**Kick-off: rolling stool with a low back**

Salons, tattoo studios and massage rooms want a cheap stool for people who work seated and move round a client all day. We will sell it by mail and plan 50,000 a year.

**Use**
- Rolls on hard floors, pushed by the feet, and turns freely under the sitter.
- Height is set while seated, with one hand, in a few seconds. Travel is at least 120 mm. The unloaded cushion is no higher than 530 mm at its lowest.
- The height control needs no more than 60 N anywhere on its grip, and survives a careless 150 N pull.
- At its lowest the whole stool parks under a table with 600 mm clear.
- The seat is 340 to 420 mm wide. The low back stands at least 40 mm above the unloaded cushion.

**Loads**
- Sitter up to 100 kg.
- No tipping with that weight 150 mm off centre in any direction, however the casters point.
- 300 N pushed backward against the top of the back.

**Limits**
- The base, with casters swung outward, stays inside a 600 mm circle.
- Mass is 7.5 kg at most.
- It ships knocked down, with no packed unit longer than 550 mm. The buyer puts it together with one key.

**Surroundings**
- Indoors, with oils, dye, hair clippings and daily disinfectant. Whatever the client sees must wipe clean. The base should look bright.

**Must fit**
- Our service stock of casters: grip-ring stems, 11 mm diameter by 22 mm long. Salons change them without tools.

**Cost**
- Factory cost of 22 euros, packed. Processes and suppliers are open.

---

**1. What the sitter does to the stool**

100 kg is 981 N; the program loads the cushion with 1,110 N, a margin of 13 %. At 150 mm off centre, 100 kg also brings 981 × 0.15 = 147 Nm, which every joint from seat to floor must pass on. With five casters on a 250 mm radius, and each wheel taken as under its stem, the worst one carries 981/5 + 2 × 147,000/(5 × 250) = 431 N. On an uneven floor, with three casters touching, it can reach about 764 N.

**2. Five casters, because four tip**

A caster's axle trails its stem by 20 mm, so the worst case is wheels pointing inward. On the same stem circle, four casters put the tipping line at 250 × cos 45° − 20 = 157 mm, and five put it at 250 × cos 36° − 20 = 182 mm. The stool's own weight adds about 7 %, giving 167 and 194 mm. Both pass the 150 mm asked, so the push on the back decides. At the back's top, 620 mm up, it brings 300 × 0.62 = 186 Nm. Sitter and stool weigh 1,046 N together. On four casters they hold 1,046 × 0.157 = 164 Nm and tip, on five 1,046 × 0.1823 = 191 Nm. The stem circle is 500 mm across; on one of 444.5 mm, five casters would hold only 167 Nm. With casters swung outward the base sweeps about 597 mm.

**3. Height in one movement**

A screw spindle of 5 mm pitch needs 24 turns for 120 mm, so it fails "one hand, a few seconds". I buy a standard chair gas lift with 120 mm stroke and 350 N. One with 140 mm stands 53 mm taller when fully out and lifts the back's top to 673 mm, where the 300 N push brings 202 Nm and tips the stool. The lift also supplies the swivel. Its 50 mm and 28 mm cones, both 1:20, lock under the sitter's weight, so the buyer needs no fasteners there and the column packs separately. The cost aim settles buying it, and the casters, complete.

**4. Legs that are light and do not twist**

- Solid bar of the same outline weighs about 1.14 kg a leg. Five take 5.7 of the 7.5 kg allowed.
- A one-piece aluminium casting needs a large die and polishing all over. I drop it for the cost aim.
- An open 2 mm steel channel is light but twists. A caster trailing sideways applies 431 × 20 = 8.6 Nm. With J = 60 × 2³/3 = 160 mm⁴ over 222 mm, the leg turns 8,620 × 222/(80,000 × 160) = 0.15 rad, or 9°.

So each leg is a 2 mm S355 channel closed by a 1.5 mm web. With the caster trailing outward, the root sees 431 × 242.5 = 105 Nm. I estimate its section modulus at 925 mm³, which gives 113 MPa, or 200 MPa on three casters. Yield is 355 MPa.

The legs are welded to a taper-bored hub of 55 mm outside diameter. Flanged sockets in their tips take the 11 × 22 mm stems.

**5. Carrying 147 Nm from a 28 mm cone into a board**

A flat 2.5 mm plate welded to the cone's socket is the cheapest answer. Bolts 150 mm apart react 147/0.15 = 980 N. At the socket's edge, 57.5 mm from the bolts, that is 56 Nm. The plate is about 135 mm wide there, with a modulus of 141 mm³, so it sees 400 MPa and yields.

Instead the socket passes through the floor of a channel-shaped bracket and through a bridge 18.5 mm higher. The two hold it as a couple. The bracket's walls are 130 mm long and meet a ribbed seat plate. All three sheet parts are 2.5 mm S355. The walls' top edges are cut to lean the seat back 2.5°.

**6. A lever set by a cone that has no fixed depth**

An 8 mm rod pivots in two ears of the seat plate, 38 mm from the button, and rests 2 mm above it. On a 1:20 cone, 0.05 mm of diameter moves the seat 1 mm. The 2 mm gap and the valve's first 1 mm of dead travel absorb 3 mm of deeper seating, so I leave out an adjuster.

The valve needs about 150 N. At the middle of the paddle's blade, 162 mm from the pivot, the hand gives 150 × 38/162 = 35 N. At the grip's inner end, 116 mm out, it gives 49 N. Pulled straight up and not square to the grip, these become 42 and 58 N. A rod 30 mm shorter would hide the paddle under the rim, but its inner end would then need up to 77 N, against the 60 N allowed.

A 150 N pull at the paddle's tip, 192 mm out, bends the drilled section (38 mm³) to about 760 MPa. That rules out mild steel, so the rod is C45 hardened to 35 HRC.

**7. A back that grows out of the rim**

A separate backrest needs its own post, pad and cover, which the cost aim doesn't allow. I let the padded rim round the cushion rise into the back. Foam alone can't hold 300 N, so a hoop and two stays of 8 mm S355 rod stand inside it, 84 mm from feet to top. If the two stays carried everything, their tapped feet would see 300 × 84/(2 × 42.6) = 296 MPa. Pushed at the very top of the padding, 122 mm above the feet, they would see 430 MPa and yield, so the hoop's share has to be worked out, and the stays thickened if it is too small.

The frame is screwed to a 12 mm plywood board. The cushion sits on its own 9 mm board, screwed on from below, so each cover can be stapled on an open bench.

**8. Making 50,000 a year**

- *Legs, webs, bracket, bridge, seat plate:* stamped from strip. They need shapes open toward the punch, and a cold-forming grade of S355 for the 2 mm bend radii.
- *Hub and taper socket:* turned from S235 tube.
- *Caster sockets:* cold-headed from C10C wire, so there is no undercut in the die.
- *Base:* jig-welded, polished, then chromed. A 4 mm hole through each flank of the leg drains the baths.
- *Mechanism:* welded, then powder-coated with the cone masked. The cone is gauged, as is the lift's.
- *Lever:* bent, flattened, drilled, hardened and coated. The polypropylene paddle is moulded over it.
- *Hub cap:* moulded ABS, plated, hiding the weld beads at the hub.
- *Back frame:* rod, bent, drilled, tapped and welded.
- *Boards:* routed plywood.
- *Dust cover:* nonwoven, die-cut.
- *Foams:* moulded at 50 kg/m³, parted on the widest line.
- *Covers:* 1 mm knit-backed faux leather, cut, sewn and stapled.
- *Bought:* gas lift, casters, T-nuts, screws, washers, pivot pin and clip, staples.

**9. Putting it together**

1. Weld legs, webs and sockets to the hub; polish and plate.
2. Weld socket, bracket, bridge and seat plate; coat; pin in the lever with its paddle.
3. Press T-nuts into both boards. Glue on the cushion foam, pull its cover over and staple it.
4. Weld the back frame, pour the rim foam round it, then screw and glue it to the seat board.
5. Sew the three rim panels together, pull them over, glue the inner flap and staple the hem.
6. Screw the cushion in from below; staple on the dust cover.
7. The buyer pushes in the casters, fits cap and column, bolts the mechanism under the seat with four M6 bolts and one key, and sets the seat on the column.

**10. Against the brief**

| Target | Verdict |
|---|---|
| Rolls, turns, height set with one hand in seconds | To be tested; bare nylon wheels can slip on hard floors or mark them, so these have a soft polyurethane tread. To rise, the sitter takes weight off the seat, as the lift pushes with 350 N |
| Travel 120 mm | Met: 120 mm. That leaves nothing to spare, so the lift's stroke must be 120 mm at the least |
| Cushion at 530 mm or lower | Met: about 448 mm |
| Under 600 mm | Met: 500 mm |
| Control 60 N | Not shown until the valve is measured. If it needs 150 N: at the grip's inner end, pulled straight up, 150 × 38/98 = 58 N. In the middle of its blade, 35 to 42 N. This holds up to a valve force of 155 N; a stiffer valve needs a longer rod |
| Pull of 150 N | To be tested; about 760 MPa in hardened steel |
| Seat width | Met: 381 mm |
| Back 40 mm above cushion | Met: about 52 mm |
| 100 kg, centred | Casters met on a flat floor: about 210 N each, rated 490 N. Gas lift and welds to be tested |
| No tipping at 150 mm | Met: 194 mm |
| Strength at 150 mm | Casters missed, even on a flat floor: with all wheels trailing away from the sitter's side, as after rolling, the nearest stands 230 mm out and its two neighbours 57.3 mm. With the stool's weight it carries at least (147,000 − 1,046 × 57.3)/(230 − 57.3) = 504 N, against 490 N rated. The common 40 kg casters, at 392 N, would miss it by more. On an uneven floor the load goes to over 800 N. Casters of a higher rating must be chosen before release, and a test must show that they stand this for a moment. Bracket, bridge, seat plate and board are still to be worked out for the 147 Nm. Leg roots estimated at up to 200 MPa, to be tested |
| 300 N on the back | Strength not shown at the very top, where the stays need the hoop's help; to be worked out, then tested. Above the rod, only foam resists. With casters blocked and the seat fully up, the stool just stays down: 300 × 0.62 = 186 Nm against 1,046 × (0.25 × cos 36° − 0.02) = 191 Nm, a gap so thin that the push must be tried with the casters bought. A sitter under about 97 kg tips. Whoever set the brief must say if the 300 N applies to lighter people too; that would take a wider base than the 600 mm circle allows |
| 600 mm circle | 597 mm as drawn; open until casters are chosen that reach out no further |
| 7.5 kg | Budget 6.7 kg, before stronger leg roots and the weight of the soft treads; to be weighed |
| Packed units 550 mm | Met: base about 530 mm |
| One key | Met: the buyer's four M6 bolts all take a 4 mm hex key |
| Wipes clean, bright base | Bright base met by chrome. Faux leather wipes clean on its faces, but the groove round the cushion and the seams can hold clippings; if a trial shows that they stay, the groove must be closed and the seams sealed. Oils, dye and disinfectant to be tested |
| Casters fit, changed by hand | Stem size met; pull estimated at 50 to 80 N, to be tested |
| 22 euros | Not costed. Bought lift and casters, pressed legs and the shared rim and back serve it |

**Trade-offs**

- The front rim reaches 190 mm from the centre. Between two casters the tipping point lies at 194 mm, only 4 mm past the rim, and only if the casters bought trail by no more than 20 mm. Someone perched there is close to tipping the stool. This stays open: I have to ask whether perching counts as use. If so, the rim must be narrower, and the brief allows a seat down to 340 mm.
- An 11,120 N press on the base, a common proof load for office chairs, gives 2,224 × 222.5 = 495 Nm a leg, or about 535 MPa. The roots would yield. They need a modulus of 2,224 × 222.5/355 = 1,394 mm³, which adds mass. Thicker sheet also narrows the leg's tip, where the caster socket only just fits, so section and tip have to be worked out together.
- A heavy drop onto the seat's edge can dent the seat plate unless the board shares the load. That share is to be worked out before release, and the plate made thicker if it falls short.
- Without an adjuster, the lever's gap depends on the top cone and its socket being cut true. The lever can push the button about 3.1 mm and the valve needs 2.3 mm, and a seat that sits 1 mm high costs under 0.2 mm of that push. One that sits more than 3 mm too deep starts to open the valve by itself. So both cones are gauged, and each may add 1 mm of depth at most, or 0.05 mm of diameter. No seat then sits over 2 mm too deep.

**Next**

1. Work out the stronger leg roots, which the model that follows doesn't have, and the strength of the back frame, bracket, bridge, seat plate and board. These and the casters hold up its release.
2. Choose casters of a higher rating, and ask the service department whether its stock matches them in load and tread.
3. Weigh and cost the result.

design.py (build123d, millimetres) builds the pieces and their assembly, and ends with product, the parts list, where each made piece names the folder of its shop programs. Its other words: bodies: what moves as one, the first standing still; joins: how the copies of a body hold; joints: a tree, each at 0 in the pose drawn; after: joints that move first; holds_by: the pair that keeps a setting, or hand, or load; flexible: thin and springy; stops: copies that meet at the end of a range; followers: pushed along until they touch; rolls: how it runs on the floor; order: each copy with the way it comes from, and how far; show: about six seconds of the product at work; along: threaded on before the wire is fixed; seat: steadied by a rider; in_place: wound, tied or threaded where it sits; carries: the load of its use; yearly: how many are made in a year; spec: the ratings, loads, sizes and flows of such a product. Part 1 of 2:

FILE: design.py
"""Rolling swivel stool with a low back, gas lift fully out."""
from math import asin, cos, degrees, radians, sin, tan

from build123d import *

INCH = 25.4
LOW_HEIGHT, CASTER_CIRCLE, SEAT_DEPTH, SEAT_WIDTH = 500.4, 500, 17.5 * INCH, 15 * INCH
STROKE = 120
DRAFT = 0.8
UP = (Align.CENTER, Align.CENTER, Align.MIN)
DOWN = (Align.CENTER, Align.CENTER, Align.MAX)

# Casters, bought: the stem stands on the z axis, the axle trails toward +x
CASTER_TURNS = (176, 223, 284, 60, 88)
WHEEL_D, WHEEL_IN, WHEEL_OUT, WHEEL_WALL, TRAIL = 50, 12, 26, 2.5, 20
AXLE_Z = WHEEL_D / 2
HOOD_IN, HOOD_OUT, HOOD_HALF, HOOD_Z = 25.7, 28.2, 18, 21
BARREL_D, BARREL_Z, CASTER_TOP, CASTER_WALL = 34, 13, 54, 2.5
WEB_HALF, BOSS_D, BOSS_HALF, SLEEVE_D = 1.6, 12, 11, 14
BOSS_RIBS, BOSS_RIB_T, WHEEL_RIBS, WHEEL_RIB_T = (15, 60, 105), 2, 8, 1.2
RUNNING, BARB = 0.2, 0.1  # play of the bores, and catch of their snap ridges
AXLE_D, AXLE_HALF, AXLE_GROOVE, RIDGE_Y = 6, 22, 5, 18.5
STEM_D, STEM_L = 11, 22  # standard grip-ring caster stem, 11 x 22
COLLAR_D, COLLAR_T = 15, 2
PIN_D, PIN_Z, PIN_GROOVE, BEAD_Z = 8, 25, 7, 45
RING_WIRE = 1
FOOT_Z = CASTER_TOP + COLLAR_T

# Base
LEGS, LEG_T, LEG_FLARE = 5, 2, 7
LEG_WEB_T, LEG_WEB_GAP, DRAIN_D, DRAIN_R, DRAIN_Z = 1.5, 0.05, 4, 35, 127
LEG_WEB_RISE = [1] * 15 + [1.2, 2, 3, 4.5, 6.2, 7.4, 7.8, 7, 4.8, 3.2]  # how far the underside is sunk, from hub to tip
LEG_ANGLES = [-90 + k * 360 / LEGS for k in range(LEGS)]
LEG_CROWN = [(20, 142), (85, 139), (150, 131.5), (198, 115), (225.5, 89), (238, 50)]
LEG_SLOPES = (2.5, 82)  # at the root and at the tip
LEG_STRETCH = CASTER_CIRCLE / 2 - 222.25  # the crown's points suit a stem at 222.25; the leg's inner half stretches by the rest
LEG_ROWS = [(12, 27), (12, 26), (12.5, 24.5), (14.5, 22.5), (16.5, 20.5), (17, 19), (16.5, 17.5), (15, 16), (14.5, 15.5)]  # crown radius, depth
SOCKET_D, SOCKET_BORE, SOCKET_L, SOCKET_FLANGE_D, SOCKET_FLANGE_T = 15, STEM_D + 0.2, 17, 24.2, 3
SOCKET_LEAD_IN, SOCKET_LEAD_OUT, FORK_W = (0.6, 2.5), (0.5, 1), 14.4  # width and length of the ramps that close the grip ring
HUB_D, HUB_Z, HUB_TOP = 55, 109, 149  # under the cap
CAP_D, CAP_Z, CAP_WALL, CAP_COLLAR_R, CAP_BLEND, CAP_PLAY = 73, 113, 2.4, 40.5, 3, 0.5

# Column, a bought gas lift: standard 50 and 28 mm cones, 1:20 on the diameter
TAPER, WEDGE = 1 / 20, 0.04
TUBE_D, TUBE_Z, TUBE_TOP, BUSH_FLANGE, BUSH_SLOTS = 50, 98, 304, 4, 12
TUBE_WALL, TUBE_LIP, BUSH_L, BUSH_PLAY = 1.5, 5, 75, 0.08
END_Z, END_T, END_HOLE, END_PLAY = TUBE_Z + TUBE_WALL, 4, 8.8, 0.6
BEARING_D, BEARING_H, BUMPER_D, BUMPER_H, BUMPER_WASHER_T = 16, 5, 24, 6, 2
ROD_D, TANG_D, GUIDE_H, PISTON_D, PISTON_H = 10, 8, 20, 22, 10
WASHER_T, CLIP_T, CLIP_GROOVE = 1.6, 0.7, 6
LIFT_D, LIFT_TOP, CONE_Z = 28, 473.5, 431
SHOULDER_Z = END_Z + END_T + BEARING_H + BUMPER_WASHER_T
LIFT_Z = SHOULDER_Z + BUMPER_H + STROKE
WASHER_Z = END_Z - END_PLAY - WASHER_T
BUTTON_D, BUTTON_H, BUTTON_TRAVEL, VALVE_LIFT = 7, 4, 3.5, 2.3  # the valve stays shut for the first 1 mm
CONE_SEAT_L, CONE_SEAT_COLLAR, CONE_SEAT_D, CONE_SEAT_NECK, CONE_SEAT_PLAY = 30, 35, 33, 31, 0.2

# Seat: z = 0 is the board's underside, the back is toward +x, the lever toward +y
SEAT_Z, SEAT_TURN, SEAT_TILT = 495, 133, 2.5
PLATE_W, PLATE_WAISTS, BOLT_HOLE = 178, (158, 124), 6.6
BOLT_PITCH, FRONT_BOLT_PITCH = 150, 144  # 4 x M6, closer in front so that the plate fits one way only
PLATE_T, BEND_R, BEND_K = 2.5, 2, 0.38
RIB_X, RIB_L, RIB_W, RIB_R, RIB_H = 58, 126, 12, 4, 7.5
EAR_GAP, EAR_W, EAR_H, EAR_SLOT, STOP_D = 9, 14, 15.5, 3, 6
BRACKET_Z, BRACKET_W, BRACKET_FLOOR, BRACKET_L, NOTCH_W, NOTCH_Z = 451, 52, 60, 130, 10, 476
TAB_X, TAB_W, TAB_H, TAB_PLAY = 26, 8, 2, 0.2  # tabs on the far wall locate the bracket in the plate
BRIDGE_L, BRIDGE_W, BRIDGE_R, BRIDGE_Z = 50, BRACKET_W - 2 * PLATE_T - 0.2, 2, LIFT_TOP - PLATE_T - 1.5
LEVER_D, LEVER_DROOP, LEVER_ARM = 8, 35, 108
LEVER_TAIL, LEVER_KNEE, LEVER_BEND_R, LEVER_FLAT = 8, 48, 16, 30
LEVER_GAP, PIVOT_Y, PIVOT_D, PIVOT_HOLE = 5, 38, 4, 4.2
PIVOT_GRIP, PIVOT_PLAY, PIVOT_GROOVE, PIVOT_CLIP_T = EAR_GAP + 2 * PLATE_T, 0.4, 3.2, 0.6
LEVER_Z = -PLATE_T - LEVER_GAP - LEVER_D / 2
BUTTON_TOP = LIFT_TOP + BUTTON_H
LEVER_SWING = degrees(asin((SEAT_Z + LEVER_Z - LEVER_D / 2 - LIFT_TOP) / (PIVOT_Y + LEVER_TAIL)))  # until its tail lands on the gas spring
PADDLE_GRIP, PADDLE_SPINE, PADDLE_WALL = 58, 19, 2.2
PADDLE_NECK, PADDLE_NECK_L, PADDLE_T = 14, 26, 7
PADDLE_EDGE = [(11, 5.5), (24, 10.5), (39, 17), (50, 15.5), (62, 15), (71, 11), (76, 0)]
BOARD_D, BOARD_T, NUT_HOLE, VENT_D, VENT_Y = 352, 12, 7.5, 20, 78
PAD_D, PAD_T, PAD_SCREW_R, PAD_SINK = 280, 9, 105, 13.6
WELT, WELT_H = 5, 0.4
SKIN, WRAP, TRIM_R, DUST_T = 1, 22, 132, 0.5
FOAM_DENSITY = 0.05  # g/cm3
STAPLE_W, STAPLE_L, STAPLE_WIRE, STAPLE_EDGE = 13, 8, 0.7, 11
RIM_STAPLES, PAD_STAPLES, DUST_STAPLES = 40, 36, 10
REBATE_R, REBATE, NUT_ROOM = 117.5, 2 * SKIN, 22  # room under the cushion board for both hems and the T-nuts
CUSHION_D, CUSHION_WAIST, CUSHION_TOP = 304, 34, 72
RIM_R = SEAT_WIDTH / 2 - SKIN
RIM_TOP, RIM_WAIST, RIM_BOTTOM, RIM_HEEL, WELL_R = 33, 14, -13, 181, 146
RIM_NOSE, BACK_NOSE, BACK_HALF, BACK_RECESS = 17, 26, 65, 5
BACK_LEAN = SEAT_DEPTH - SEAT_WIDTH
BACK_RISE = LOW_HEIGHT + STROKE - SEAT_Z - RIM_TOP - SKIN + (RIM_R + BACK_LEAN - BACK_NOSE) * sin(radians(SEAT_TILT))
BACK_STATIONS = [BACK_HALF * k / 9 for k in range(-9, 10)]
HEM_R = BOARD_D / 2 - 10
DUST_D = 2 * HEM_R - 2
HOOP_D, HOOP_BEND_R, HOOP_FOOT_R, HOOP_FOOT_ANGLE, HOOP_KNEE = 8, 12, 164, 46, 32
HOOP_CORNER, STAY_Y = (228, 16, 97), 52  # radius, angle, height
FOOT_WASHER_D, FOOT_WASHER_T, LOCK_WASHER_T = 15, 1.2, 1.6
HOOP_SCREW_D, HOOP_CORE, HOOP_TAP, HOOP_DRILL, HOOP_HOLE, HOOP_SINK = 5, 4.2, 10, 12, 5.5, 11.4


def polar(r, angle, z=0):
    return Vector(r * cos(radians(angle)), r * sin(radians(angle)), z)


BOLTS = [Vector(end * BOLT_PITCH / 2, side * pitch / 2) for end, pitch in ((1, BOLT_PITCH), (-1, FRONT_BOLT_PITCH)) for side in (1, -1)]
PAD_SCREWS = [polar(PAD_SCREW_R, 90 * k) for k in range(4)]
VENTS = [Vector(0, VENT_Y), Vector(0, -VENT_Y)]  # through both boards, beside the plate's waist
STAY_X = (HOOP_FOOT_R ** 2 - STAY_Y ** 2) ** 0.5
HOOP_FEET = [polar(HOOP_FOOT_R, -HOOP_FOOT_ANGLE), Vector(STAY_X, -STAY_Y), Vector(STAY_X, STAY_Y), polar(HOOP_FOOT_R, HOOP_FOOT_ANGLE)]


def turned(*points):
    """A round piece from its (radius, z) outline."""
    with BuildPart() as part:
        with BuildSketch(Plane.XZ):
            Polygon(*points, align=None)
        revolve(axis=Axis.Z)
    return part.part


def ring(bore, outside, height):
    with BuildPart() as part:
        Cylinder(outside / 2, height, align=UP)
        Hole(bore / 2)
    return part.part


def closed(*chains):
    """The face inside chains of edges, each joined to the next by a straight line."""
    edges = []
    for chain, following in zip(chains, chains[1:] + chains[:1]):
        edges += [*chain, Edge.make_line(chain[-1] @ 1, following[0] @ 0)]
    return Face(Wire(edges))


def lean(depth):
    return depth * tan(radians(DRAFT))


# ---- Casters
AXLE_PLANE = Plane((TRAIL, 0, AXLE_Z), x_dir=(1, 0, 0), z_dir=(0, -1, 0))
PIN_BORE, AXLE_BORE = PIN_D + RUNNING, AXLE_D + RUNNING


def barrel(inset=0):
    """The stem barrel: a cylinder with a domed foot."""
    r, waist = BARREL_D / 2 - inset, BARREL_Z + 12
    with BuildPart() as part:
        with BuildSketch(Plane.XZ):
            with BuildLine():
                foot = r - lean(CASTER_TOP - waist)
                Polyline((foot, waist), (r, CASTER_TOP), (0, CASTER_TOP), (0, BARREL_Z + inset))
                EllipticalCenterArc((0, waist), foot, waist - BARREL_Z - inset, start_angle=270, arc_size=90)
            make_face()
        revolve(axis=Axis.Z)
    return part.part


def stem_sleeve():
    r = SLEEVE_D / 2
    return turned((0, PIN_Z - 3), (r - 2, PIN_Z - 2), (r, PIN_Z + 1), (r - lean(CASTER_TOP - PIN_Z), CASTER_TOP), (0, CASTER_TOP))


def caster_coring():
    """The ribbed pockets and the stem's bore, open at the top."""
    with BuildPart() as part:
        add(barrel(CASTER_WALL))
        with BuildSketch(AXLE_PLANE):
            Circle(HOOD_OUT - 0.4)
            with Locations((0, 3)):
                Trapezoid(2 * HOOD_OUT + 1, AXLE_Z, 88, align=(Align.CENTER, Align.MAX))
        extrude(amount=BARREL_D, both=True, mode=Mode.SUBTRACT)
        add(stem_sleeve(), mode=Mode.SUBTRACT)
        with BuildSketch(Plane.XY.offset(BARREL_Z)):
            for angle in (0, 60, 120):
                Rectangle(BARREL_D + 2, CASTER_WALL, rotation=angle)
        extrude(amount=CASTER_TOP - BARREL_Z, taper=DRAFT, mode=Mode.SUBTRACT)
        r, bead = PIN_BORE / 2, PIN_D / 2 - BARB
        add(turned((0, PIN_Z), (r, PIN_Z), (r, BEAD_Z - 0.6), (bead, BEAD_Z), (r, BEAD_Z + 1.5), (r, CASTER_TOP), (0, CASTER_TOP)))
    return part.part


def make_caster_body():
    with BuildPart() as half:
        add(barrel())
        split(bisect_by=Plane.XZ)
        with BuildSketch(AXLE_PLANE):
            Circle(HOOD_OUT)
            with Locations((-TRAIL, HOOD_Z - AXLE_Z)):
                Rectangle(2 * HOOD_OUT, 2 * HOOD_OUT, align=Align.MIN, mode=Mode.INTERSECT)
        extrude(amount=HOOD_HALF, taper=DRAFT)
        with BuildSketch(AXLE_PLANE.offset(WEB_HALF)):
            Circle(HOOD_IN)
        extrude(amount=HOOD_HALF, taper=-DRAFT, mode=Mode.SUBTRACT)
        with BuildSketch(AXLE_PLANE):
            Circle(BOSS_D / 2)
        extrude(amount=BOSS_HALF, taper=DRAFT)
        with BuildSketch(AXLE_PLANE):
            with Locations([Location(polar(BOSS_D / 2 - 1, angle), angle) for angle in BOSS_RIBS]):
                Rectangle(HOOD_IN + 2 - BOSS_D / 2, BOSS_RIB_T, align=(Align.MIN, Align.CENTER))
        extrude(amount=BOSS_HALF - 0.5, taper=DRAFT)
        with BuildSketch(AXLE_PLANE):
            Circle(AXLE_BORE / 2)
        extrude(amount=BOSS_HALF + 1, taper=-DRAFT, mode=Mode.SUBTRACT)
    with BuildPart() as part:
        add(half.part)
        mirror(about=Plane.XZ)
        add(stem_sleeve())
        add(caster_coring(), mode=Mode.SUBTRACT)
    return part.part


def wheel_dish(inset):
    """Half the section of the tread and its domed face."""
    r = WHEEL_D / 2 - inset
    shoulder = (r - lean(10), WHEEL_OUT - 4 - inset)
    with BuildSketch() as dish:
        with BuildLine():
            Polyline((0, WHEEL_OUT - inset), (0, WHEEL_IN), (r, WHEEL_IN), shoulder)
            Bezier((0, WHEEL_OUT - inset), (r / 2, WHEEL_OUT - inset), shoulder)
        make_face()
        fillet(dish.vertices().sort_by_distance((*shoulder, 0))[0], 3.5 - inset)
    return dish.sketch


def make_wheel():
    """The axis is z, from the caster's middle plane outward."""
    hub, bore, ridge, end = BOSS_D / 2 - 0.5, AXLE_BORE / 2, AXLE_D / 2 - BARB, WHEEL_OUT - WHEEL_WALL + 0.5
    with BuildPart() as part:
        with BuildSketch(Plane.XY.offset(WHEEL_IN + 1)):
            with PolarLocations(hub - 0.5, WHEEL_RIBS):
                Rectangle(WHEEL_D / 2, WHEEL_RIB_T, align=(Align.MIN, Align.CENTER))
        extrude(amount=WHEEL_OUT - WHEEL_IN, taper=-DRAFT)
        with BuildSketch(Plane.XZ):
            add(wheel_dish(1))
        revolve(axis=Axis.Z, mode=Mode.INTERSECT)
        with BuildSketch(Plane.XZ):
            add(wheel_dish(0))
            add(wheel_dish(WHEEL_WALL), mode=Mode.SUBTRACT)
            Polygon((bore + lean(6), BOSS_HALF + 0.2), (hub, BOSS_HALF + 0.2), (hub + lean(14), end), (bore - lean(4), end),
                    (bore, RIDGE_Y + 0.7), (ridge, RIDGE_Y + 0.4), (ridge, RIDGE_Y), (bore, RIDGE_Y - 1), align=None)
        revolve(axis=Axis.Z)
    return part.part


AXLE_NECK = (RIDGE_Y - 1.1, RIDGE_Y + 0.7)


def make_axle():
    r, groove, (near, far) = AXLE_D / 2, AXLE_GROOVE / 2, AXLE_NECK
    end = [(r, near), (groove, near), (groove, far), (r, far), (r, AXLE_HALF - 1), (groove, AXLE_HALF), (0, AXLE_HALF)]
    return turned(*[(x, -z) for x, z in reversed(end)], *end)


RING_Z, STEM_TOP = FOOT_Z + SOCKET_L, FOOT_Z + STEM_L
STEM_OUTLINE = [(0, PIN_Z), (PIN_D / 2 - 0.8, PIN_Z), (PIN_D / 2, PIN_Z + 1.5), (PIN_D / 2, CASTER_TOP), (COLLAR_D / 2, CASTER_TOP), (COLLAR_D / 2, FOOT_Z),
                (STEM_D / 2, FOOT_Z), (STEM_D / 2, STEM_TOP - 2), (STEM_D / 2 - 2, STEM_TOP), (0, STEM_TOP)]
STEM_GROOVES = [(PIN_GROOVE, BEAD_Z - 0.7, BEAD_Z + 1.7), (STEM_D - 2 * RING_WIRE, RING_Z - 0.6, RING_Z + 0.6)]  # diameter, from, to


def make_stem():
    with BuildPart() as part:
        add(turned(*STEM_OUTLINE))
        for d, low, high in STEM_GROOVES:
            add(Pos(0, 0, low) * ring(d, COLLAR_D, high - low), mode=Mode.SUBTRACT)
    return part.part


def make_grip_ring():
    with BuildPart() as part:
        Torus(STEM_D / 2, RING_WIRE / 2, major_angle=310)
    return part.part


# ---- Base
def leg_stations(count=24):
    """Planes across the leg's crown line, each with its crown radius and depth."""
    crown = Edge.make_spline([Vector(r, 0, z) for r, z in LEG_CROWN], [Vector(cos(radians(a)), 0, -sin(radians(a))) for a in LEG_SLOPES])
    sizes = Edge.make_spline([Vector(100 * k, *row) for k, row in enumerate(LEG_ROWS)])
    return [(Plane(crown @ t + Vector(LEG_STRETCH * (1 - max(0, 1 - 2 * t) ** 2), 0), x_dir=(0, 1, 0), z_dir=crown % t), ((sizes @ t).Y, (sizes @ t).Z)) for t in (k / count for k in range(count + 1))]


def arch(radius, depth, out=0):
    """The leg's section with its crown at the origin: edge, shoulder, crown, shoulder, edge."""
    shoulder = polar(radius + out, LEG_FLARE) - Vector(0, radius)
    edge = Vector(shoulder.X + (depth + shoulder.Y) * tan(radians(LEG_FLARE)), -depth)
    return [edge, shoulder, Vector(0, out), Vector(-shoulder.X, shoulder.Y), Vector(-edge.X, edge.Y)]


def arch_edges(p):
    return [Edge.make_line(p[0], p[1]), Edge.make_three_point_arc(*p[1:4]), Edge.make_line(p[3], p[4])]


def make_leg():
    with BuildPart() as part:
        loft([plane * closed(arch_edges(arch(*row)), arch_edges(arch(*row, -LEG_T)[::-1])) for plane, row in leg_stations()])
        Cylinder(HUB_D / 2 + 0.05, HUB_TOP, align=UP, mode=Mode.SUBTRACT)
        split(bisect_by=Plane.XY.offset(FOOT_Z + 0.5))
        with BuildSketch(Plane.XZ):  # drains the plating baths, at half depth where bending strains nothing
            with Locations((DRAIN_R, DRAIN_Z)):
                Circle(DRAIN_D / 2)
        extrude(amount=HUB_D, both=True, mode=Mode.SUBTRACT)
    return part.part


def web_stations():
    """Planes on the web's underside, each with the width between the leg's flanks."""
    stations = []
    for (plane, (radius, depth)), rise in zip(leg_stations(), LEG_WEB_RISE):
        low = depth - rise
        inside = closed(arch_edges(arch(radius, depth, -LEG_T))) & Pos(0, LEG_WEB_T - low) * Rectangle(4 * radius, depth, align=(Align.CENTER, Align.MIN))
        stations.append((plane.shift_origin(plane.from_local_coords((0, -low))), inside.bounding_box().size.X))
    return stations


def make_leg_web():
    """Seats between the leg's flared flanks and closes it; its forked end stands on the socket's flange and holds the sleeve plumb."""
    stations = web_stations()
    with BuildPart() as part:
        for plane, width in stations:
            with BuildSketch(plane):
                Rectangle(width - 2 * LEG_WEB_GAP, LEG_WEB_T, align=(Align.CENTER, Align.MIN))
        loft()
        Cylinder(HUB_D / 2 + 0.05, HUB_TOP, align=UP, mode=Mode.SUBTRACT)
        split(bisect_by=Plane.XY.offset(FOOT_Z + SOCKET_FLANGE_T))
        with BuildSketch(Plane.YZ.offset(CASTER_CIRCLE / 2)):
            SlotOverall(2 * (STEM_TOP + 3), FORK_W, rotation=90)
        extrude(amount=SOCKET_D, both=True, mode=Mode.SUBTRACT)
    return part.part


SOCKET_OUTLINE = [(SOCKET_BORE / 2, SOCKET_LEAD_IN[1]), (SOCKET_BORE / 2 + SOCKET_LEAD_IN[0], 0), (SOCKET_FLANGE_D / 2, 0), (SOCKET_FLANGE_D / 2, SOCKET_FLANGE_T),
                  (SOCKET_D / 2 + 0.3, SOCKET_FLANGE_T), (SOCKET_D / 2, SOCKET_FLANGE_T + 0.3), (SOCKET_D / 2, SOCKET_L),
                  (SOCKET_BORE / 2 + SOCKET_LEAD_OUT[0], SOCKET_L), (SOCKET_BORE / 2, SOCKET_L - SOCKET_LEAD_OUT[1])]


def make_caster_socket():
    return turned(*SOCKET_OUTLINE)


def tube_cone(z):
    return (TUBE_D - (HUB_TOP - z) * TAPER) / 2

def make_hub():
    return turned((tube_cone(HUB_Z) - WEDGE / 2, HUB_Z), (HUB_D / 2, HUB_Z), (HUB_D / 2, HUB_TOP),
                  (tube_cone(HUB_TOP) + 0.5, HUB_TOP), (tube_cone(HUB_TOP - 0.5) - WEDGE / 2, HUB_TOP - 0.5))


def cap_drum(inset):
    r, top = CAP_D / 2 - inset, HUB_TOP + CAP_WALL - inset
    with BuildPart() as part:
        with BuildSketch(Plane.XZ) as side:
            Polygon((0, CAP_Z), (r, CAP_Z), (r - 0.8, top - 4), (HUB_D / 2 + 0.5, top), (0, top), align=None)
            fillet(side.vertices().sort_by(Axis.X)[-2], 3.5 - inset)
        revolve(axis=Axis.Z)
    return part.part


def cap_arches(out, start):
    """Five arches that stand so far off the legs, from this radius out to the collars' faces."""
    radius, crown = LEG_ROWS[0][0], LEG_CROWN[0][1] - 0.3
    with BuildPart() as part:
        for angle in LEG_ANGLES:
            plane = Plane(polar(start, angle, crown), x_dir=polar(1, angle + 90), z_dir=polar(1, angle))
            extrude(plane * closed(arch_edges(arch(radius, crown - CAP_Z + 1, out))), CAP_COLLAR_R, dir=plane.z_dir)
        add(turned((0, CAP_Z), (CAP_COLLAR_R, CAP_Z), (CAP_COLLAR_R - 0.6, HUB_TOP), (0, HUB_TOP)), mode=Mode.INTERSECT)
    return part.part

def make_hub_cap():
    with BuildPart() as part:
        add(cap_drum(0))
        add(cap_arches(CAP_PLAY + CAP_WALL, HUB_D / 2 + 2))
        fillet(part.edges(Select.NEW).filter_by(lambda edge: edge.center().Z > CAP_Z + 1), CAP_BLEND)
        add(cap_drum(CAP_WALL), mode=Mode.SUBTRACT)
        add(cap_arches(CAP_PLAY, HUB_D / 2 - 2), mode=Mode.SUBTRACT)
        with BuildSketch(Plane.XY.offset(HUB_TOP)):  # ring that centres it on the hub
            Circle(HUB_D / 2 + 1.8)
            Circle(HUB_D / 2 + 0.3, mode=Mode.SUBTRACT)
        extrude(amount=-3)
        Cylinder(TUBE_D / 2 + CAP_PLAY, 2 * HUB_TOP, align=UP, mode=Mode.SUBTRACT)
    return part.part


# ---- Column
def make_outer_tube():
    """The swaged cone keeps its wall and runs on past the hub, to a lip rolled in under the end plate."""
    r, foot = TUBE_D / 2, tube_cone(END_Z)
    lip = foot - TUBE_LIP
    return turned((lip, TUBE_Z), (foot - TUBE_WALL, TUBE_Z), (foot, END_Z), (r, HUB_TOP), (r, TUBE_TOP),
                  (r - TUBE_WALL, TUBE_TOP), (r - TUBE_WALL, HUB_TOP), (foot - TUBE_WALL, END_Z), (lip, END_Z))


def make_end_plate():
    return ring(END_HOLE, 2 * (tube_cone(END_Z) - TUBE_WALL), END_T)


def make_guide_bush():
    with BuildPart() as part:
        Cylinder(TUBE_D / 2, BUSH_FLANGE, align=UP)
        fillet(part.edges().sort_by(Axis.Z)[-1], 1)
        Cylinder(TUBE_D / 2 - TUBE_WALL, BUSH_L, align=DOWN)
        with BuildSketch(Plane.XY.offset(BUSH_FLANGE)):
            for k in range(BUSH_SLOTS):
                SlotArc(Edge.make_circle(TUBE_D / 2 - 4.5, start_angle=k * 360 / BUSH_SLOTS + 7, end_angle=(k + 1) * 360 / BUSH_SLOTS - 7), 2)
            Circle(LIFT_D / 2 + 3.5)
            Circle(LIFT_D / 2 + 2.5, mode=Mode.SUBTRACT)
        extrude(amount=-1.5, mode=Mode.SUBTRACT)
        Hole((LIFT_D + BUSH_PLAY) / 2)
    return part.part


def lift_cone(z):
    return (LIFT_D - (z - CONE_Z) * TAPER) / 2


def make_gas_housing():
    r, rod, room, pin, head = LIFT_D / 2, ROD_D / 2 + 0.05, PISTON_D / 2 + 0.05, BUTTON_D / 2 + 0.05, LIFT_TOP - 6
    ceiling = LIFT_Z + GUIDE_H + PISTON_H + STROKE + 20
    return turned((rod, LIFT_Z), (r - 1, LIFT_Z), (r, LIFT_Z + 1), (r, CONE_Z - 3), (r - 0.6, CONE_Z - 1.5), (r, CONE_Z), (lift_cone(LIFT_TOP), LIFT_TOP),
                  (pin, LIFT_TOP), (pin, head), (pin + 2, head), (pin + 2, head - 3 - BUTTON_TRAVEL), (0, head - 3 - BUTTON_TRAVEL),
                  (0, ceiling), (room, ceiling), (room, LIFT_Z + GUIDE_H), (rod, LIFT_Z + GUIDE_H))


def make_gas_rod():
    tang, groove, clip, piston = TANG_D / 2, CLIP_GROOVE / 2, WASHER_Z - CLIP_T - 0.05, LIFT_Z + GUIDE_H
    return turned((0, clip - 2), (tang, clip - 2), (tang, clip), (groove, clip), (groove, WASHER_Z), (tang, WASHER_Z), (tang, SHOULDER_Z), (ROD_D / 2, SHOULDER_Z),
                  (ROD_D / 2, piston), (PISTON_D / 2, piston), (PISTON_D / 2, piston + PISTON_H), (0, piston + PISTON_H))


def make_gas_button():
    r, head = BUTTON_D / 2, LIFT_TOP - 6
    return turned((0, head - 3), (r + 1.5, head - 3), (r + 1.5, head), (r, head), (r, BUTTON_TOP - 1), (r - 2, BUTTON_TOP), (0, BUTTON_TOP))


# ---- Seat mechanism
CONE_SEAT_Z = LIFT_TOP - CONE_SEAT_L


def make_taper_socket():
    """The bracket's floor and the bridge each lie on a shoulder, which sets the lever's height over the valve."""
    neck, waist, collar, low = CONE_SEAT_NECK / 2, CONE_SEAT_D / 2, CONE_SEAT_COLLAR / 2, CONE_SEAT_Z
    return turned((neck, LIFT_TOP), (neck, BRIDGE_Z), (waist, BRIDGE_Z), (waist, BRACKET_Z), (collar, BRACKET_Z), (collar, low),
                  (lift_cone(low) + 0.5, low), (lift_cone(low + 0.5) - WEDGE / 2, low + 0.5), (lift_cone(LIFT_TOP) - WEDGE / 2, LIFT_TOP))


BEND_ALLOWANCE = radians(90) * (BEND_R + BEND_K * PLATE_T)
EAR_FLAT = EAR_H - BEND_R + BEND_ALLOWANCE  # an ear's length before it is bent
EAR_ROOT = EAR_GAP / 2 - BEND_R
TAB_SLOTS = [Vector(side * TAB_X, (PLATE_T - BRACKET_W) / 2) for side in (1, -1)]
PLATE_CORNERS = [(polar(r, 90 * k + turn), radius) for k in range(4) for r, turn, radius in ((PLATE_WAISTS[k % 2] / 2, 0, 120), (PLATE_W / 2 ** 0.5, 45, 10))]


def plate_outline():
    with BuildSketch() as outline:
        Polygon(*[p for p, _ in PLATE_CORNERS], align=None)
        for p, radius in PLATE_CORNERS:
            fillet(outline.vertices().sort_by_distance(p)[0], radius)
    return outline.sketch


def make_seat_plate():
    with BuildPart() as part:
        with BuildSketch():
            add(plate_outline())
            with Locations(BOLTS):
                Circle(BOLT_HOLE / 2, mode=Mode.SUBTRACT)
            with Locations([(side * (EAR_ROOT + (EAR_FLAT + EAR_SLOT) / 2), PIVOT_Y) for side in (1, -1)]):
                Rectangle(EAR_FLAT + EAR_SLOT, EAR_W + 2 * EAR_SLOT, mode=Mode.SUBTRACT)
            with Locations(TAB_SLOTS):
                Rectangle(TAB_W + 2 * TAB_PLAY, PLATE_T + 2 * TAB_PLAY, mode=Mode.SUBTRACT)
        extrude(amount=-PLATE_T)
        with BuildSketch(Plane.XZ.offset(-PIVOT_Y)) as ears:
            for out, mode in ((PLATE_T, Mode.ADD), (0, Mode.SUBTRACT)):
                with Locations((0, out - PLATE_T)):
                    RectangleRounded(EAR_GAP + 2 * out, 3 * EAR_H, BEND_R + out, align=(Align.CENTER, Align.MAX), mode=mode)
            Rectangle(PLATE_W, 2 * (PLATE_T + EAR_H), mode=Mode.INTERSECT)
        extrude(amount=EAR_W / 2, both=True)
        with BuildSketch(Plane.YZ):
            with Locations((PIVOT_Y, LEVER_Z)):
                Circle(PIVOT_HOLE / 2)
        extrude(amount=EAR_GAP, both=True, mode=Mode.SUBTRACT)
        for z, mode in ((-PLATE_T, Mode.ADD), (0, Mode.SUBTRACT)):  # two ribs, and a dimple as the lever's rest stop
            with BuildSketch(Plane.XY.offset(z - RIB_H)):
                with GridLocations(2 * RIB_X, 0, 2, 1):
                    RectangleRounded(RIB_W, RIB_L, RIB_R)
            extrude(amount=RIB_H, taper=-45, mode=mode)
            with Locations((0, 0, z)):
                Cone(STOP_D / 2, STOP_D / 2 + LEVER_GAP, LEVER_GAP, align=DOWN, mode=mode)
    return part.part


WALL_Z = BRACKET_Z + PLATE_T + BEND_R
TILT = Pos(0, 0, SEAT_Z) * Rot(0, SEAT_TILT, 0)


def bracket_wall(side):
    """(x, z) corners; the top edge tilts the seat and steps down under the ribs. The lever swings in a notch at +y, the tabs stand at -y."""
    floor, end, step, tab = BRACKET_FLOOR / 2, BRACKET_L / 2, RIB_X - RIB_W / 2 - 0.3, TAB_W / 2
    notch = [(NOTCH_W / 2, 0), (NOTCH_W / 2, SEAT_Z - PLATE_T - NOTCH_Z)]
    tabs = [(TAB_X + tab, 0), (TAB_X + tab, -TAB_H), (TAB_X - tab, -TAB_H), (TAB_X - tab, 0)]
    drops = [(end, RIB_H + 10), (end, RIB_H), (step, RIB_H), (step - RIB_H, 0), *(notch if side > 0 else tabs)]
    rear, front = ([(TILT * Pos(way * x, 0, -PLATE_T - drop)).position for x, drop in drops] for way in (1, -1))
    return [(floor, WALL_Z + 2), *[(p.X, p.Z) for p in rear + front[::-1]], (-floor, WALL_Z + 2)]


def make_bracket():
    with BuildPart() as walls:
        for side in (1, -1):
            with BuildSketch(Plane.XZ):
                Polygon((-BRACKET_FLOOR / 2, BRACKET_Z - 1), (BRACKET_FLOOR / 2, BRACKET_Z - 1), *bracket_wall(side), align=None)
            extrude(amount=BRACKET_W, dir=(0, side, 0))
    with BuildPart() as part:
        with BuildSketch(Plane.YZ):
            for inset, mode in ((0, Mode.ADD), (PLATE_T, Mode.SUBTRACT)):
                with Locations((0, BRACKET_Z + inset)):
                    RectangleRounded(BRACKET_W - 2 * inset, 80, BEND_R + PLATE_T - inset, align=(Align.CENTER, Align.MIN), mode=mode)
        extrude(amount=BRACKET_L, both=True)
        add(walls.part, mode=Mode.INTERSECT)
        Cylinder((CONE_SEAT_D + CONE_SEAT_PLAY) / 2, SEAT_Z, align=UP, mode=Mode.SUBTRACT)
    return part.part


def make_bridge():
    """Ties the top of the taper socket to both walls of the bracket."""
    with BuildPart() as part:
        with BuildSketch():
            RectangleRounded(BRIDGE_L, BRIDGE_W, BRIDGE_R)
        extrude(amount=PLATE_T)
        Hole((CONE_SEAT_NECK + CONE_SEAT_PLAY) / 2)
    return part.part


def bent_rod(corners, d, radius):
    with BuildPart() as part:
        with BuildLine() as path:
            FilletPolyline(*corners, radius=radius)
        with BuildSketch(Plane(corners[0], z_dir=corners[1] - corners[0])):
            Circle(d / 2)
        sweep(path=path.wire())
    return part.part


LEVER_WAY = Vector(0, cos(radians(LEVER_DROOP)), -sin(radians(LEVER_DROOP)))
PADDLE_PLANE = Plane(Vector(0, LEVER_KNEE, LEVER_Z) + LEVER_WAY * LEVER_ARM, x_dir=LEVER_WAY, z_dir=Vector(1, 0, 0).cross(LEVER_WAY))
LEVER_PATH = [Vector(0, -LEVER_TAIL, LEVER_Z), Vector(0, LEVER_KNEE, LEVER_Z), PADDLE_PLANE.origin + LEVER_WAY * PADDLE_GRIP]


def make_lever():
    """The flattened end keys and stiffens the paddle"""
    flat = Plane(LEVER_PATH[-1] - LEVER_WAY * LEVER_FLAT, x_dir=(1, 0, 0), z_dir=LEVER_WAY)
    neck = flat.offset(-1.2 * LEVER_D)
    with BuildPart() as part:
        add(bent_rod([*LEVER_PATH[:2], neck.origin], LEVER_D, LEVER_BEND_R))
        with BuildSketch(neck):
            RectangleRounded(LEVER_D + 0.2, LEVER_D + 0.2, LEVER_D / 2)
        with BuildSketch(flat) as blade:
            RectangleRounded(1.96 * LEVER_D, 0.4 * LEVER_D, 0.1)
        loft()
        extrude(blade.sketch, LEVER_FLAT)
        with Locations((0, PIVOT_Y, LEVER_Z)):
            Cylinder(PIVOT_HOLE / 2, 2 * LEVER_D, rotation=(0, 90, 0), mode=Mode.SUBTRACT)
    return part.part


def lever_in_paddle():
    return PADDLE_PLANE.location.inverse() * make_lever()


def paddle_outline(inset=0):
    side = [Vector(x, y) for x, y in PADDLE_EDGE]
    edge = Edge.make_spline(side + [Vector(p.X, -p.Y) for p in side[-2::-1]])
    return closed([beside(edge, inset, count=24)])


def paddle_hollow():
    """The blade's underside is cored out beside a spine round the rod and two ribs to its tip"""
    with BuildPart() as part:
        loft([Pos(0, 0, z) * paddle_outline(-inset) for z, inset in ((-PADDLE_T / 2, PADDLE_WALL), (PADDLE_T / 2 - PADDLE_WALL, PADDLE_WALL + 0.2))])
        with BuildSketch(Plane.XY.offset(-PADDLE_T / 2)):
            Rectangle(2 * (PADDLE_GRIP + PADDLE_WALL), PADDLE_SPINE)
            Rectangle(2 * PADDLE_NECK_L + 6, 2 * PADDLE_SPINE)
            with GridLocations(0, PADDLE_SPINE / 2, 1, 2):
                Rectangle(3 * PADDLE_GRIP, PADDLE_WALL)
        extrude(amount=PADDLE_T, taper=-DRAFT, mode=Mode.SUBTRACT)
    return part.part


def make_paddle():
    """The rod enters along +x."""
    r, rod, hollow = PADDLE_NECK / 2, lever_in_paddle(), paddle_hollow()
    with BuildPart() as part:
        loft([Pos(0, 0, z) * paddle_outline(-inset) for z, inset in ((0, 0), (2, 0.5), (PADDLE_T / 2, 2.5))])
        loft([Pos(0, 0, z) * paddle_outline(-inset) for z, inset in ((0, 0), (-PADDLE_T / 2, 0.4))])
        add(hollow, mode=Mode.SUBTRACT)
        with BuildSketch():
            with BuildLine():
                neck = Polyline((PADDLE_NECK_L + 2.5, 3.8), (PADDLE_NECK_L + 3.5, 0), (0, 0), (1, r + 0.7), (9, r + 0.7), (12, r), (PADDLE_NECK_L - 4, r - 0.5))
                RadiusArc(neck @ 1, neck @ 0, 12)
            make_face()
        revolve(axis=Axis.X)
        add(rod, mode=Mode.SUBTRACT)
    return part.part


# ---- Seat
def make_seat_board():
    with BuildPart() as part:
        Cylinder(BOARD_D / 2, BOARD_T, align=UP)
        with Locations(BOLTS):
            Hole(NUT_HOLE / 2)
        with Locations(VENTS):
            Hole(VENT_D / 2)
        for places, hole, head in ((PAD_SCREWS, BOLT_HOLE, PAD_SINK), (HOOP_FEET, HOOP_HOLE, HOOP_SINK)):
            with Locations([Location(p, (180, 0, 0)) for p in places]):
                CounterSinkHole(hole / 2, head / 2, counter_sink_angle=90)
    return part.part


def make_cushion_board():
    with BuildPart() as part:
        Cylinder(PAD_D / 2, PAD_T, align=UP)
        add(ring(2 * REBATE_R, PAD_D, REBATE), mode=Mode.SUBTRACT)
        with Locations(BOLTS):
            Hole(NUT_ROOM / 2)
        with Locations(VENTS):
            Hole(VENT_D / 2)
        with Locations(PAD_SCREWS):
            Hole(NUT_HOLE / 2)
    return part.part


FRAME_Z = BOARD_T + FOOT_WASHER_T
HOOP_SIDE = [(HOOP_FOOT_R, HOOP_FOOT_ANGLE, FRAME_Z), (HOOP_FOOT_R, HOOP_FOOT_ANGLE, HOOP_KNEE), HOOP_CORNER]
HOOP_PATH = [polar(r, -a, z) for r, a, z in HOOP_SIDE] + [polar(*p) for p in reversed(HOOP_SIDE)]
HOOP_TOP = (HOOP_PATH[2] + HOOP_PATH[3]) / 2
STAY_KNEE = Vector(STAY_X, 0, HOOP_KNEE)
STAY_PATH = [Vector(STAY_X, 0, FRAME_Z), STAY_KNEE, HOOP_TOP - (HOOP_TOP - STAY_KNEE).normalized() * (HOOP_D / 2 + 0.05)]
STAYS = [Pos(0, -STAY_Y), Pos(0, STAY_Y)]


def footed_rod(path, feet):
    with BuildPart() as part:
        add(bent_rod(path, HOOP_D, HOOP_BEND_R))
        with Locations(feet):
            Cylinder(HOOP_SCREW_D / 2, HOOP_TAP, align=UP, mode=Mode.SUBTRACT)
            Cylinder(HOOP_CORE / 2, HOOP_DRILL, align=UP, mode=Mode.SUBTRACT)
    return part.part


def make_back_hoop():
    return footed_rod(HOOP_PATH, [HOOP_PATH[0], HOOP_PATH[-1]])


def make_back_stay():
    return footed_rod(STAY_PATH, STAY_PATH[:1])


def back_frame():
    """Hoop, stays and foot washers as they stand in the foam."""
    stay = bent_rod([*STAY_PATH[:2], HOOP_TOP], HOOP_D - 0.02, HOOP_BEND_R)
    washer = turned((0, BOARD_T), (FOOT_WASHER_D / 2, BOARD_T), (FOOT_WASHER_D / 2, FRAME_Z), (0, FRAME_Z))
    return bent_rod(HOOP_PATH, HOOP_D, HOOP_BEND_R) + [place * stay for place in STAYS] + [Pos(p) * washer for p in HOOP_FEET]


def beside(edge, out, start=0, end=1, count=7):
    """The curve that runs so far to the left of an edge, between two fractions of it."""
    steps = [start + (end - start) * k / count for k in range(count + 1)]
    points = [edge.position_at(t) + Vector(0, 0, 1).cross(edge % t) * out for t in steps]
    pace = abs(end - start) * edge.length / count * (1 if end > start else -1)
    return Edge.make_spline(points, [edge % start * pace, edge % end * pace], parameters=list(range(count + 1)), scale=False)


def curves(*rows):
    return [Edge.make_bezier(*[Vector(p) for p in row]) for row in rows]


def rim_curves(angle):
    """The padding's (r, z) outline at an angle from the back's middle: flap, tuck, inner face, nose, outer face, return, hem."""
    u = abs(angle) / BACK_HALF
    full = 1 - u ** 4
    out, rise, nose = BACK_LEAN * full, BACK_RISE * (1 - u ** 2.2), RIM_NOSE + (BACK_NOSE - RIM_NOSE) * full
    well = WELL_R + BACK_RECESS * full
    tuck, foot = (well - 4, BOARD_T), (well, BOARD_T + 4)
    crest, seam, heel = (RIM_R + out - nose, RIM_TOP + rise), (RIM_R + out, RIM_WAIST + rise), (RIM_HEEL + 0.35 * out, RIM_BOTTOM)
    return curves([(TRIM_R, BOARD_T), tuck],
                  [tuck, (well, BOARD_T), foot],
                  [foot, (well, foot[1] + 11 + 0.2 * rise), (crest[0] - 15 - 0.3 * out, crest[1]), crest],
                  [crest, (crest[0] + 0.55 * nose, crest[1]), (seam[0], seam[1] + 10), seam],
                  [seam, (seam[0], seam[1] - 13 - 0.15 * rise), (heel[0] + 7 + 0.2 * out, RIM_BOTTOM), heel],
                  [heel, (heel[0] - 7 - 0.1 * out, RIM_BOTTOM), (HEM_R + 8, 0), (HEM_R, 0)],
                  [(HEM_R, 0), (TRIM_R, 0)])


def forth(edges, out=0):
    return [beside(e, out) for e in edges]


def back(edges, out=0):
    return [beside(e, out, 1, 0) for e in reversed(edges)]


def radial(angle):
    return Plane((0, 0, 0), x_dir=polar(1, angle), z_dir=polar(1, angle - 90))


def back_loft(section, reach=1):
    """A section, given as a function of the outline, lofted round the back."""
    return loft([radial(reach * a) * section(rim_curves(reach * a)) for a in BACK_STATIONS])


def rim_sweep(section, start=BACK_HALF, arc=360 - 2 * BACK_HALF):
    """The same, revolved round the front."""
    return revolve(radial(start) * section(rim_curves(BACK_HALF)), Axis.Z, arc)


def board_step(well):
    return [Edge.make_line((BOARD_D / 2, 0), (BOARD_D / 2, BOARD_T)), Edge.make_line((BOARD_D / 2, BOARD_T), (well, BOARD_T))]


def make_rim_foam():
    frame, section = back_frame(), lambda c: closed(forth(c[2:5]), board_step((c[2] @ 0).X))
    with BuildPart() as part:
        back_loft(section)
        rim_sweep(section)
        add(frame, mode=Mode.SUBTRACT)
    return part.part


def stapling(radius, z, count):
    return [Pos(0, 0, z) * place for place in PolarLocations(radius, count, 180 / count)]


PAD_STAPLING = stapling(PAD_D / 2 - WRAP + STAPLE_EDGE, BOARD_T + REBATE - SKIN - STAPLE_WIRE / 2, PAD_STAPLES)  # crowns sink into the hem
RIM_STAPLING = stapling(HEM_R - STAPLE_EDGE, -SKIN - STAPLE_WIRE / 2, RIM_STAPLES)
DUST_STAPLING = stapling(HEM_R - 1.5 * STAPLE_EDGE, -SKIN - DUST_T - STAPLE_WIRE, DUST_STAPLES)


def make_staple():
    with BuildPart() as part:
        with BuildSketch(Plane.YZ):
            Rectangle(STAPLE_W, STAPLE_L, align=(Align.CENTER, Align.MIN))
            with Locations((0, STAPLE_WIRE)):
                Rectangle(STAPLE_W - 2 * STAPLE_WIRE, STAPLE_L, align=(Align.CENTER, Align.MIN), mode=Mode.SUBTRACT)
        extrude(amount=0.45, both=True)
    return part.part


WELT_ARC = degrees(WELT / RIM_R)
WELT_STARTS = (BACK_HALF, -BACK_HALF - WELT_ARC)


def skin(edges):
    return closed(forth(edges), back(edges, SKIN))


def make_rim_cover():
    """The band round the front."""
    with BuildPart() as part:
        rim_sweep(skin)
        for start in WELT_STARTS:
            rim_sweep(lambda c: closed(forth(c[2:5], SKIN / 2), back(c[2:5], SKIN + WELT_H)), start, WELT_ARC)
    return part.part


def make_inner_back_cover():
    with BuildPart() as part:
        back_loft(lambda c: skin(c[:4]))
    return part.part


def welted(c, out):
    """The back's outer face from the seam down, raised where it is top-stitched."""
    stitch = WELT / c[4].length
    return [beside(c[4], out + WELT_H, 0, stitch)], [beside(c[4], out, 1.1 * stitch, 1), *forth(c[5:], out)]

def make_outer_back_cover():
    with BuildPart() as part:
        back_loft(lambda c: closed(*welted(c, SKIN), back(c[4:])))
    return part.part


def cushion_curves():
    """The cushion's (r, z) outline: dome, side."""
    r, board, top = CUSHION_D / 2, PAD_D / 2, BOARD_T + PAD_T
    return curves([(0, CUSHION_TOP), (0.55 * r, CUSHION_TOP), (r, CUSHION_WAIST + 21), (r, CUSHION_WAIST)],
                  [(r, CUSHION_WAIST), (r, CUSHION_WAIST - 8), (board, top + 8), (board, top)])


def make_cushion_foam():
    with BuildPart() as part:
        with BuildSketch(Plane.XZ):
            add(closed(cushion_curves(), [Edge.make_line((PAD_D / 4, BOARD_T + PAD_T), (0, BOARD_T + PAD_T))]))
        revolve(axis=Axis.Z)
    return part.part


def make_cushion_cover():
    c, r, z = cushion_curves(), PAD_D / 2, BOARD_T + REBATE
    hem = Wire.make_polygon([(r, z), (r - WRAP, z), (r - WRAP, z - SKIN), (r + SKIN, z - SKIN)], close=False).edges()
    with BuildPart() as part:
        with BuildSketch(Plane.XZ):
            add(closed([beside(e, 0, count=16) for e in c], hem, [beside(e, SKIN, 1, 0, 16) for e in reversed(c)]))
        revolve(axis=Axis.Z)
    return part.part


def make_dust_cover():
    with BuildPart() as part:
        with BuildSketch():
            Circle(DUST_D / 2)
            add(plate_outline(), mode=Mode.SUBTRACT)
        extrude(amount=DUST_T)
    return part.part

# ---- Standard parts
def make_t_nut():
    return turned((3, -9), (NUT_HOLE / 2 + 0.02, -9), (NUT_HOLE / 2 + 0.02, 0), (9.5, 0), (9.5, 1.5), (3, 1.5))


def make_bolt():
    with BuildPart() as part:
        add(turned((0, -16), (2.4, -16), (3, -15.4), (3, 0), (5.25, 0), (5.25, 0.5), (4.3, 2), (2.4, 3.3), (0, 3.3)))
        with BuildSketch(Plane.XY.offset(3.3)):
            RegularPolygon(2, 6, major_radius=False)
        extrude(amount=-2, mode=Mode.SUBTRACT)
    return part.part


def countersunk(d, head, length):
    return turned((0, -length), (0.4 * d, -length), (d / 2, 0.1 * d - length), (d / 2, (d - head) / 2), (head / 2, 0), (0, 0))


def e_clip(groove, outside, thickness):
    with BuildPart() as part:
        with BuildSketch():
            Circle(outside / 2)
            Circle(groove / 2, mode=Mode.SUBTRACT)
            Rectangle(outside, 0.88 * groove, align=(Align.MIN, Align.CENTER), mode=Mode.SUBTRACT)
        extrude(amount=thickness)
    return part.part


def make_pivot_pin():
    r, groove, near = PIVOT_D / 2, PIVOT_GROOVE / 2, -PIVOT_GRIP - PIVOT_PLAY
    far = near - PIVOT_CLIP_T - 0.05
    return turned((0, 1), (r + 1, 1), (r + 1, 0), (r, 0), (r, near), (groove, near), (groove, far), (r, far), (r, far - 1.5), (0, far - 1.5))


# ---- Places
LIFT = Rot(0, 0, SEAT_TURN)
SEAT = LIFT * TILT
FEET = [Pos(polar(CASTER_CIRCLE / 2, a)) for a in LEG_ANGLES]
CASTERS = [foot * Rot(0, 0, turn) for foot, turn in zip(FEET, CASTER_TURNS)]
AXLES = [caster * AXLE_PLANE.location for caster in CASTERS]
PIVOT = SEAT * Pos(PIVOT_GRIP / 2, PIVOT_Y, LEVER_Z) * Rot(0, 90, 0)
FLIP = Rot(180, 0, 0)

if __name__ == "__main__":
    leg, socket, stem, grip_ring, caster_body, axle, wheel = make_leg(), make_caster_socket(), make_stem(), make_grip_ring(), make_caster_body(), make_axle(), make_wheel()
    t_nut, bolt, hoop_screw, pad_screw = make_t_nut(), make_bolt(), countersunk(5, 11.2, 20), countersunk(6, 13.4, 20)
    staple, race, leg_web, stay = make_staple(), ring(TANG_D + 0.02, BEARING_D, BEARING_H / 2), make_leg_web(), make_back_stay()
    lock_washer, foot_washer = ring(6.1, 11.8, LOCK_WASHER_T), ring(5.3, FOOT_WASHER_D, FOOT_WASHER_T)
    assembly = Compound(children=[
        make_hub(),  # Hub-1
        *[Rot(0, 0, a) * leg for a in LEG_ANGLES],  # Leg
        *[Rot(0, 0, a) * leg_web for a in LEG_ANGLES],  # Leg web
        *[foot * Pos(0, 0, FOOT_Z) * socket for foot in FEET],  # Caster socket
        make_hub_cap(),  # Hub cap-1
        *[foot * stem for foot in FEET],  # Caster stem
        *[foot * Pos(0, 0, RING_Z) * grip_ring for foot in FEET],  # Grip ring
        *[place * caster_body for place in CASTERS],  # Caster body
        *[place * axle for place in AXLES],  # Axle
        *[place * side * wheel for place in AXLES for side in (Pos(), FLIP)],  # Wheel
        make_outer_tube(),  # Outer tube-1
        Pos(0, 0, END_Z) * make_end_plate(),  # End plate-1
        Pos(0, 0, TUBE_TOP) * make_guide_bush(),  # Guide bush-1
        Pos(0, 0, END_Z + END_T) * race,  # Lower race-1
        Pos(0, 0, END_Z + END_T + BEARING_H / 2) * race,  # Upper race-1
        Pos(0, 0, SHOULDER_Z - BUMPER_WASHER_T) * ring(8.4, BUMPER_D, BUMPER_WASHER_T),  # Bumper washer-1
        Pos(0, 0, SHOULDER_Z) * ring(ROD_D - 0.3, BUMPER_D, BUMPER_H),  # Bumper-1
        Pos(0, 0, WASHER_Z) * ring(8.4, 16, WASHER_T),  # Washer-1
        Pos(0, 0, WASHER_Z - CLIP_T) * e_clip(CLIP_GROOVE, 12, CLIP_T),  # Clip-1
        make_gas_rod(),  # Gas spring rod-1
        make_gas_housing(),  # Gas spring housing-1
        make_gas_button(),  # Gas spring button-1
        make_taper_socket(),  # Taper socket-1
        LIFT * make_bracket(),  # Bracket-1
        LIFT * Pos(0, 0, BRIDGE_Z) * make_bridge(),  # Bridge-1
        SEAT * make_seat_plate(),  # Seat plate-1
        SEAT * make_lever(),  # Lever-1
        SEAT * PADDLE_PLANE.location * make_paddle(),  # Paddle-1
        PIVOT * make_pivot_pin(),  # Pivot pin-1
        PIVOT * Pos(0, 0, -PIVOT_GRIP - PIVOT_PLAY - PIVOT_CLIP_T) * Rot(0, 0, 180) * e_clip(PIVOT_GROOVE, 7, PIVOT_CLIP_T),  # Pivot clip-1
        *[SEAT * Pos(p.X, p.Y, -PLATE_T) * FLIP * lock_washer for p in BOLTS],  # Lock washer
        *[SEAT * Pos(p.X, p.Y, -PLATE_T - LOCK_WASHER_T) * FLIP * bolt for p in BOLTS],  # Bolt
        SEAT * make_seat_board(),  # Seat board-1
        *[SEAT * Pos(p.X, p.Y, BOARD_T) * t_nut for p in BOLTS],  # T-nut
        SEAT * make_back_hoop(),  # Back hoop-1
        *[SEAT * place * stay for place in STAYS],  # Back stay
        *[SEAT * Pos(p.X, p.Y, BOARD_T) * foot_washer for p in HOOP_FEET],  # Foot washer
        *[SEAT * Pos(p) * FLIP * hoop_screw for p in HOOP_FEET],  # Hoop screw
        SEAT * make_rim_foam(),  # Rim foam-1
        SEAT * make_rim_cover(),  # Rim cover-1
        SEAT * make_inner_back_cover(),  # Inner back cover-1
        SEAT * make_outer_back_cover(),  # Outer back cover-1
        SEAT * Pos(0, 0, BOARD_T) * make_cushion_board(),  # Cushion board-1
        *[SEAT * Pos(p.X, p.Y, BOARD_T + PAD_T) * t_nut for p in PAD_SCREWS],  # T-nut
        SEAT * make_cushion_foam(),  # Cushion foam-1
        SEAT * make_cushion_cover(),  # Cushion cover-1
        *[SEAT * Pos(p) * FLIP * pad_screw for p in PAD_SCREWS],  # Cushion screw
        SEAT * Pos(0, 0, -SKIN - DUST_T) * make_dust_cover(),  # Dust cover-1
        *[SEAT * place * staple for place in PAD_STAPLING + RIM_STAPLING + DUST_STAPLING],  # Staple
    ])


def copies(name, count):
    return [f"{name}-{k + 1}" for k in range(count)]


def made(name, material, finish, **more):
    return {name: {"folder": name.lower().replace(" ", "_"), "material": material, "finish": finish, **more}}


def point(place, *p):
    return list((place * Pos(*p)).position)


def way(place, *v):
    return list((place * Pos(*v)).position - place.position)


def put(names, direction, travel):
    return {"put": [names] if isinstance(names, str) else names, "from": list(direction), "travel": travel}


STEEL, STRONG, TOUGH, WIRE = "mild steel S235", "structural steel S355", "steel C45", "cold-heading steel C10C"
CLOTH = "fabric"  # knit-backed faux leather
BLACK, VINYL = "#1d1e20 plastic", "#222426 plastic"
GAS_LIFT = {"bought": "chair gas lift, class 3, chromed, 50 and 28 mm cones, 120 mm stroke, 350 N", "material": "steel"}
CASTER = {"bought": "twin-wheel chair castor, 50 mm, nylon with soft polyurethane tread, 50 kg, greased 11 x 22 grip-ring stem", "material": "steel"}  # each tread is drawn as one with its wheel
HOOP_THREADS = [{"male": False, "d": HOOP_SCREW_D, "pitch": 0.8, "from": list(p), "to": list(p + Vector(0, 0, HOOP_TAP))} for p in (HOOP_PATH[0], HOOP_PATH[-1], STAY_PATH[0])]
ABOVE, BELOW, SEAT_UP, SEAT_DOWN = (0, 0, 1), (0, 0, -1), way(SEAT, 0, 0, 1), way(SEAT, 0, 0, -1)
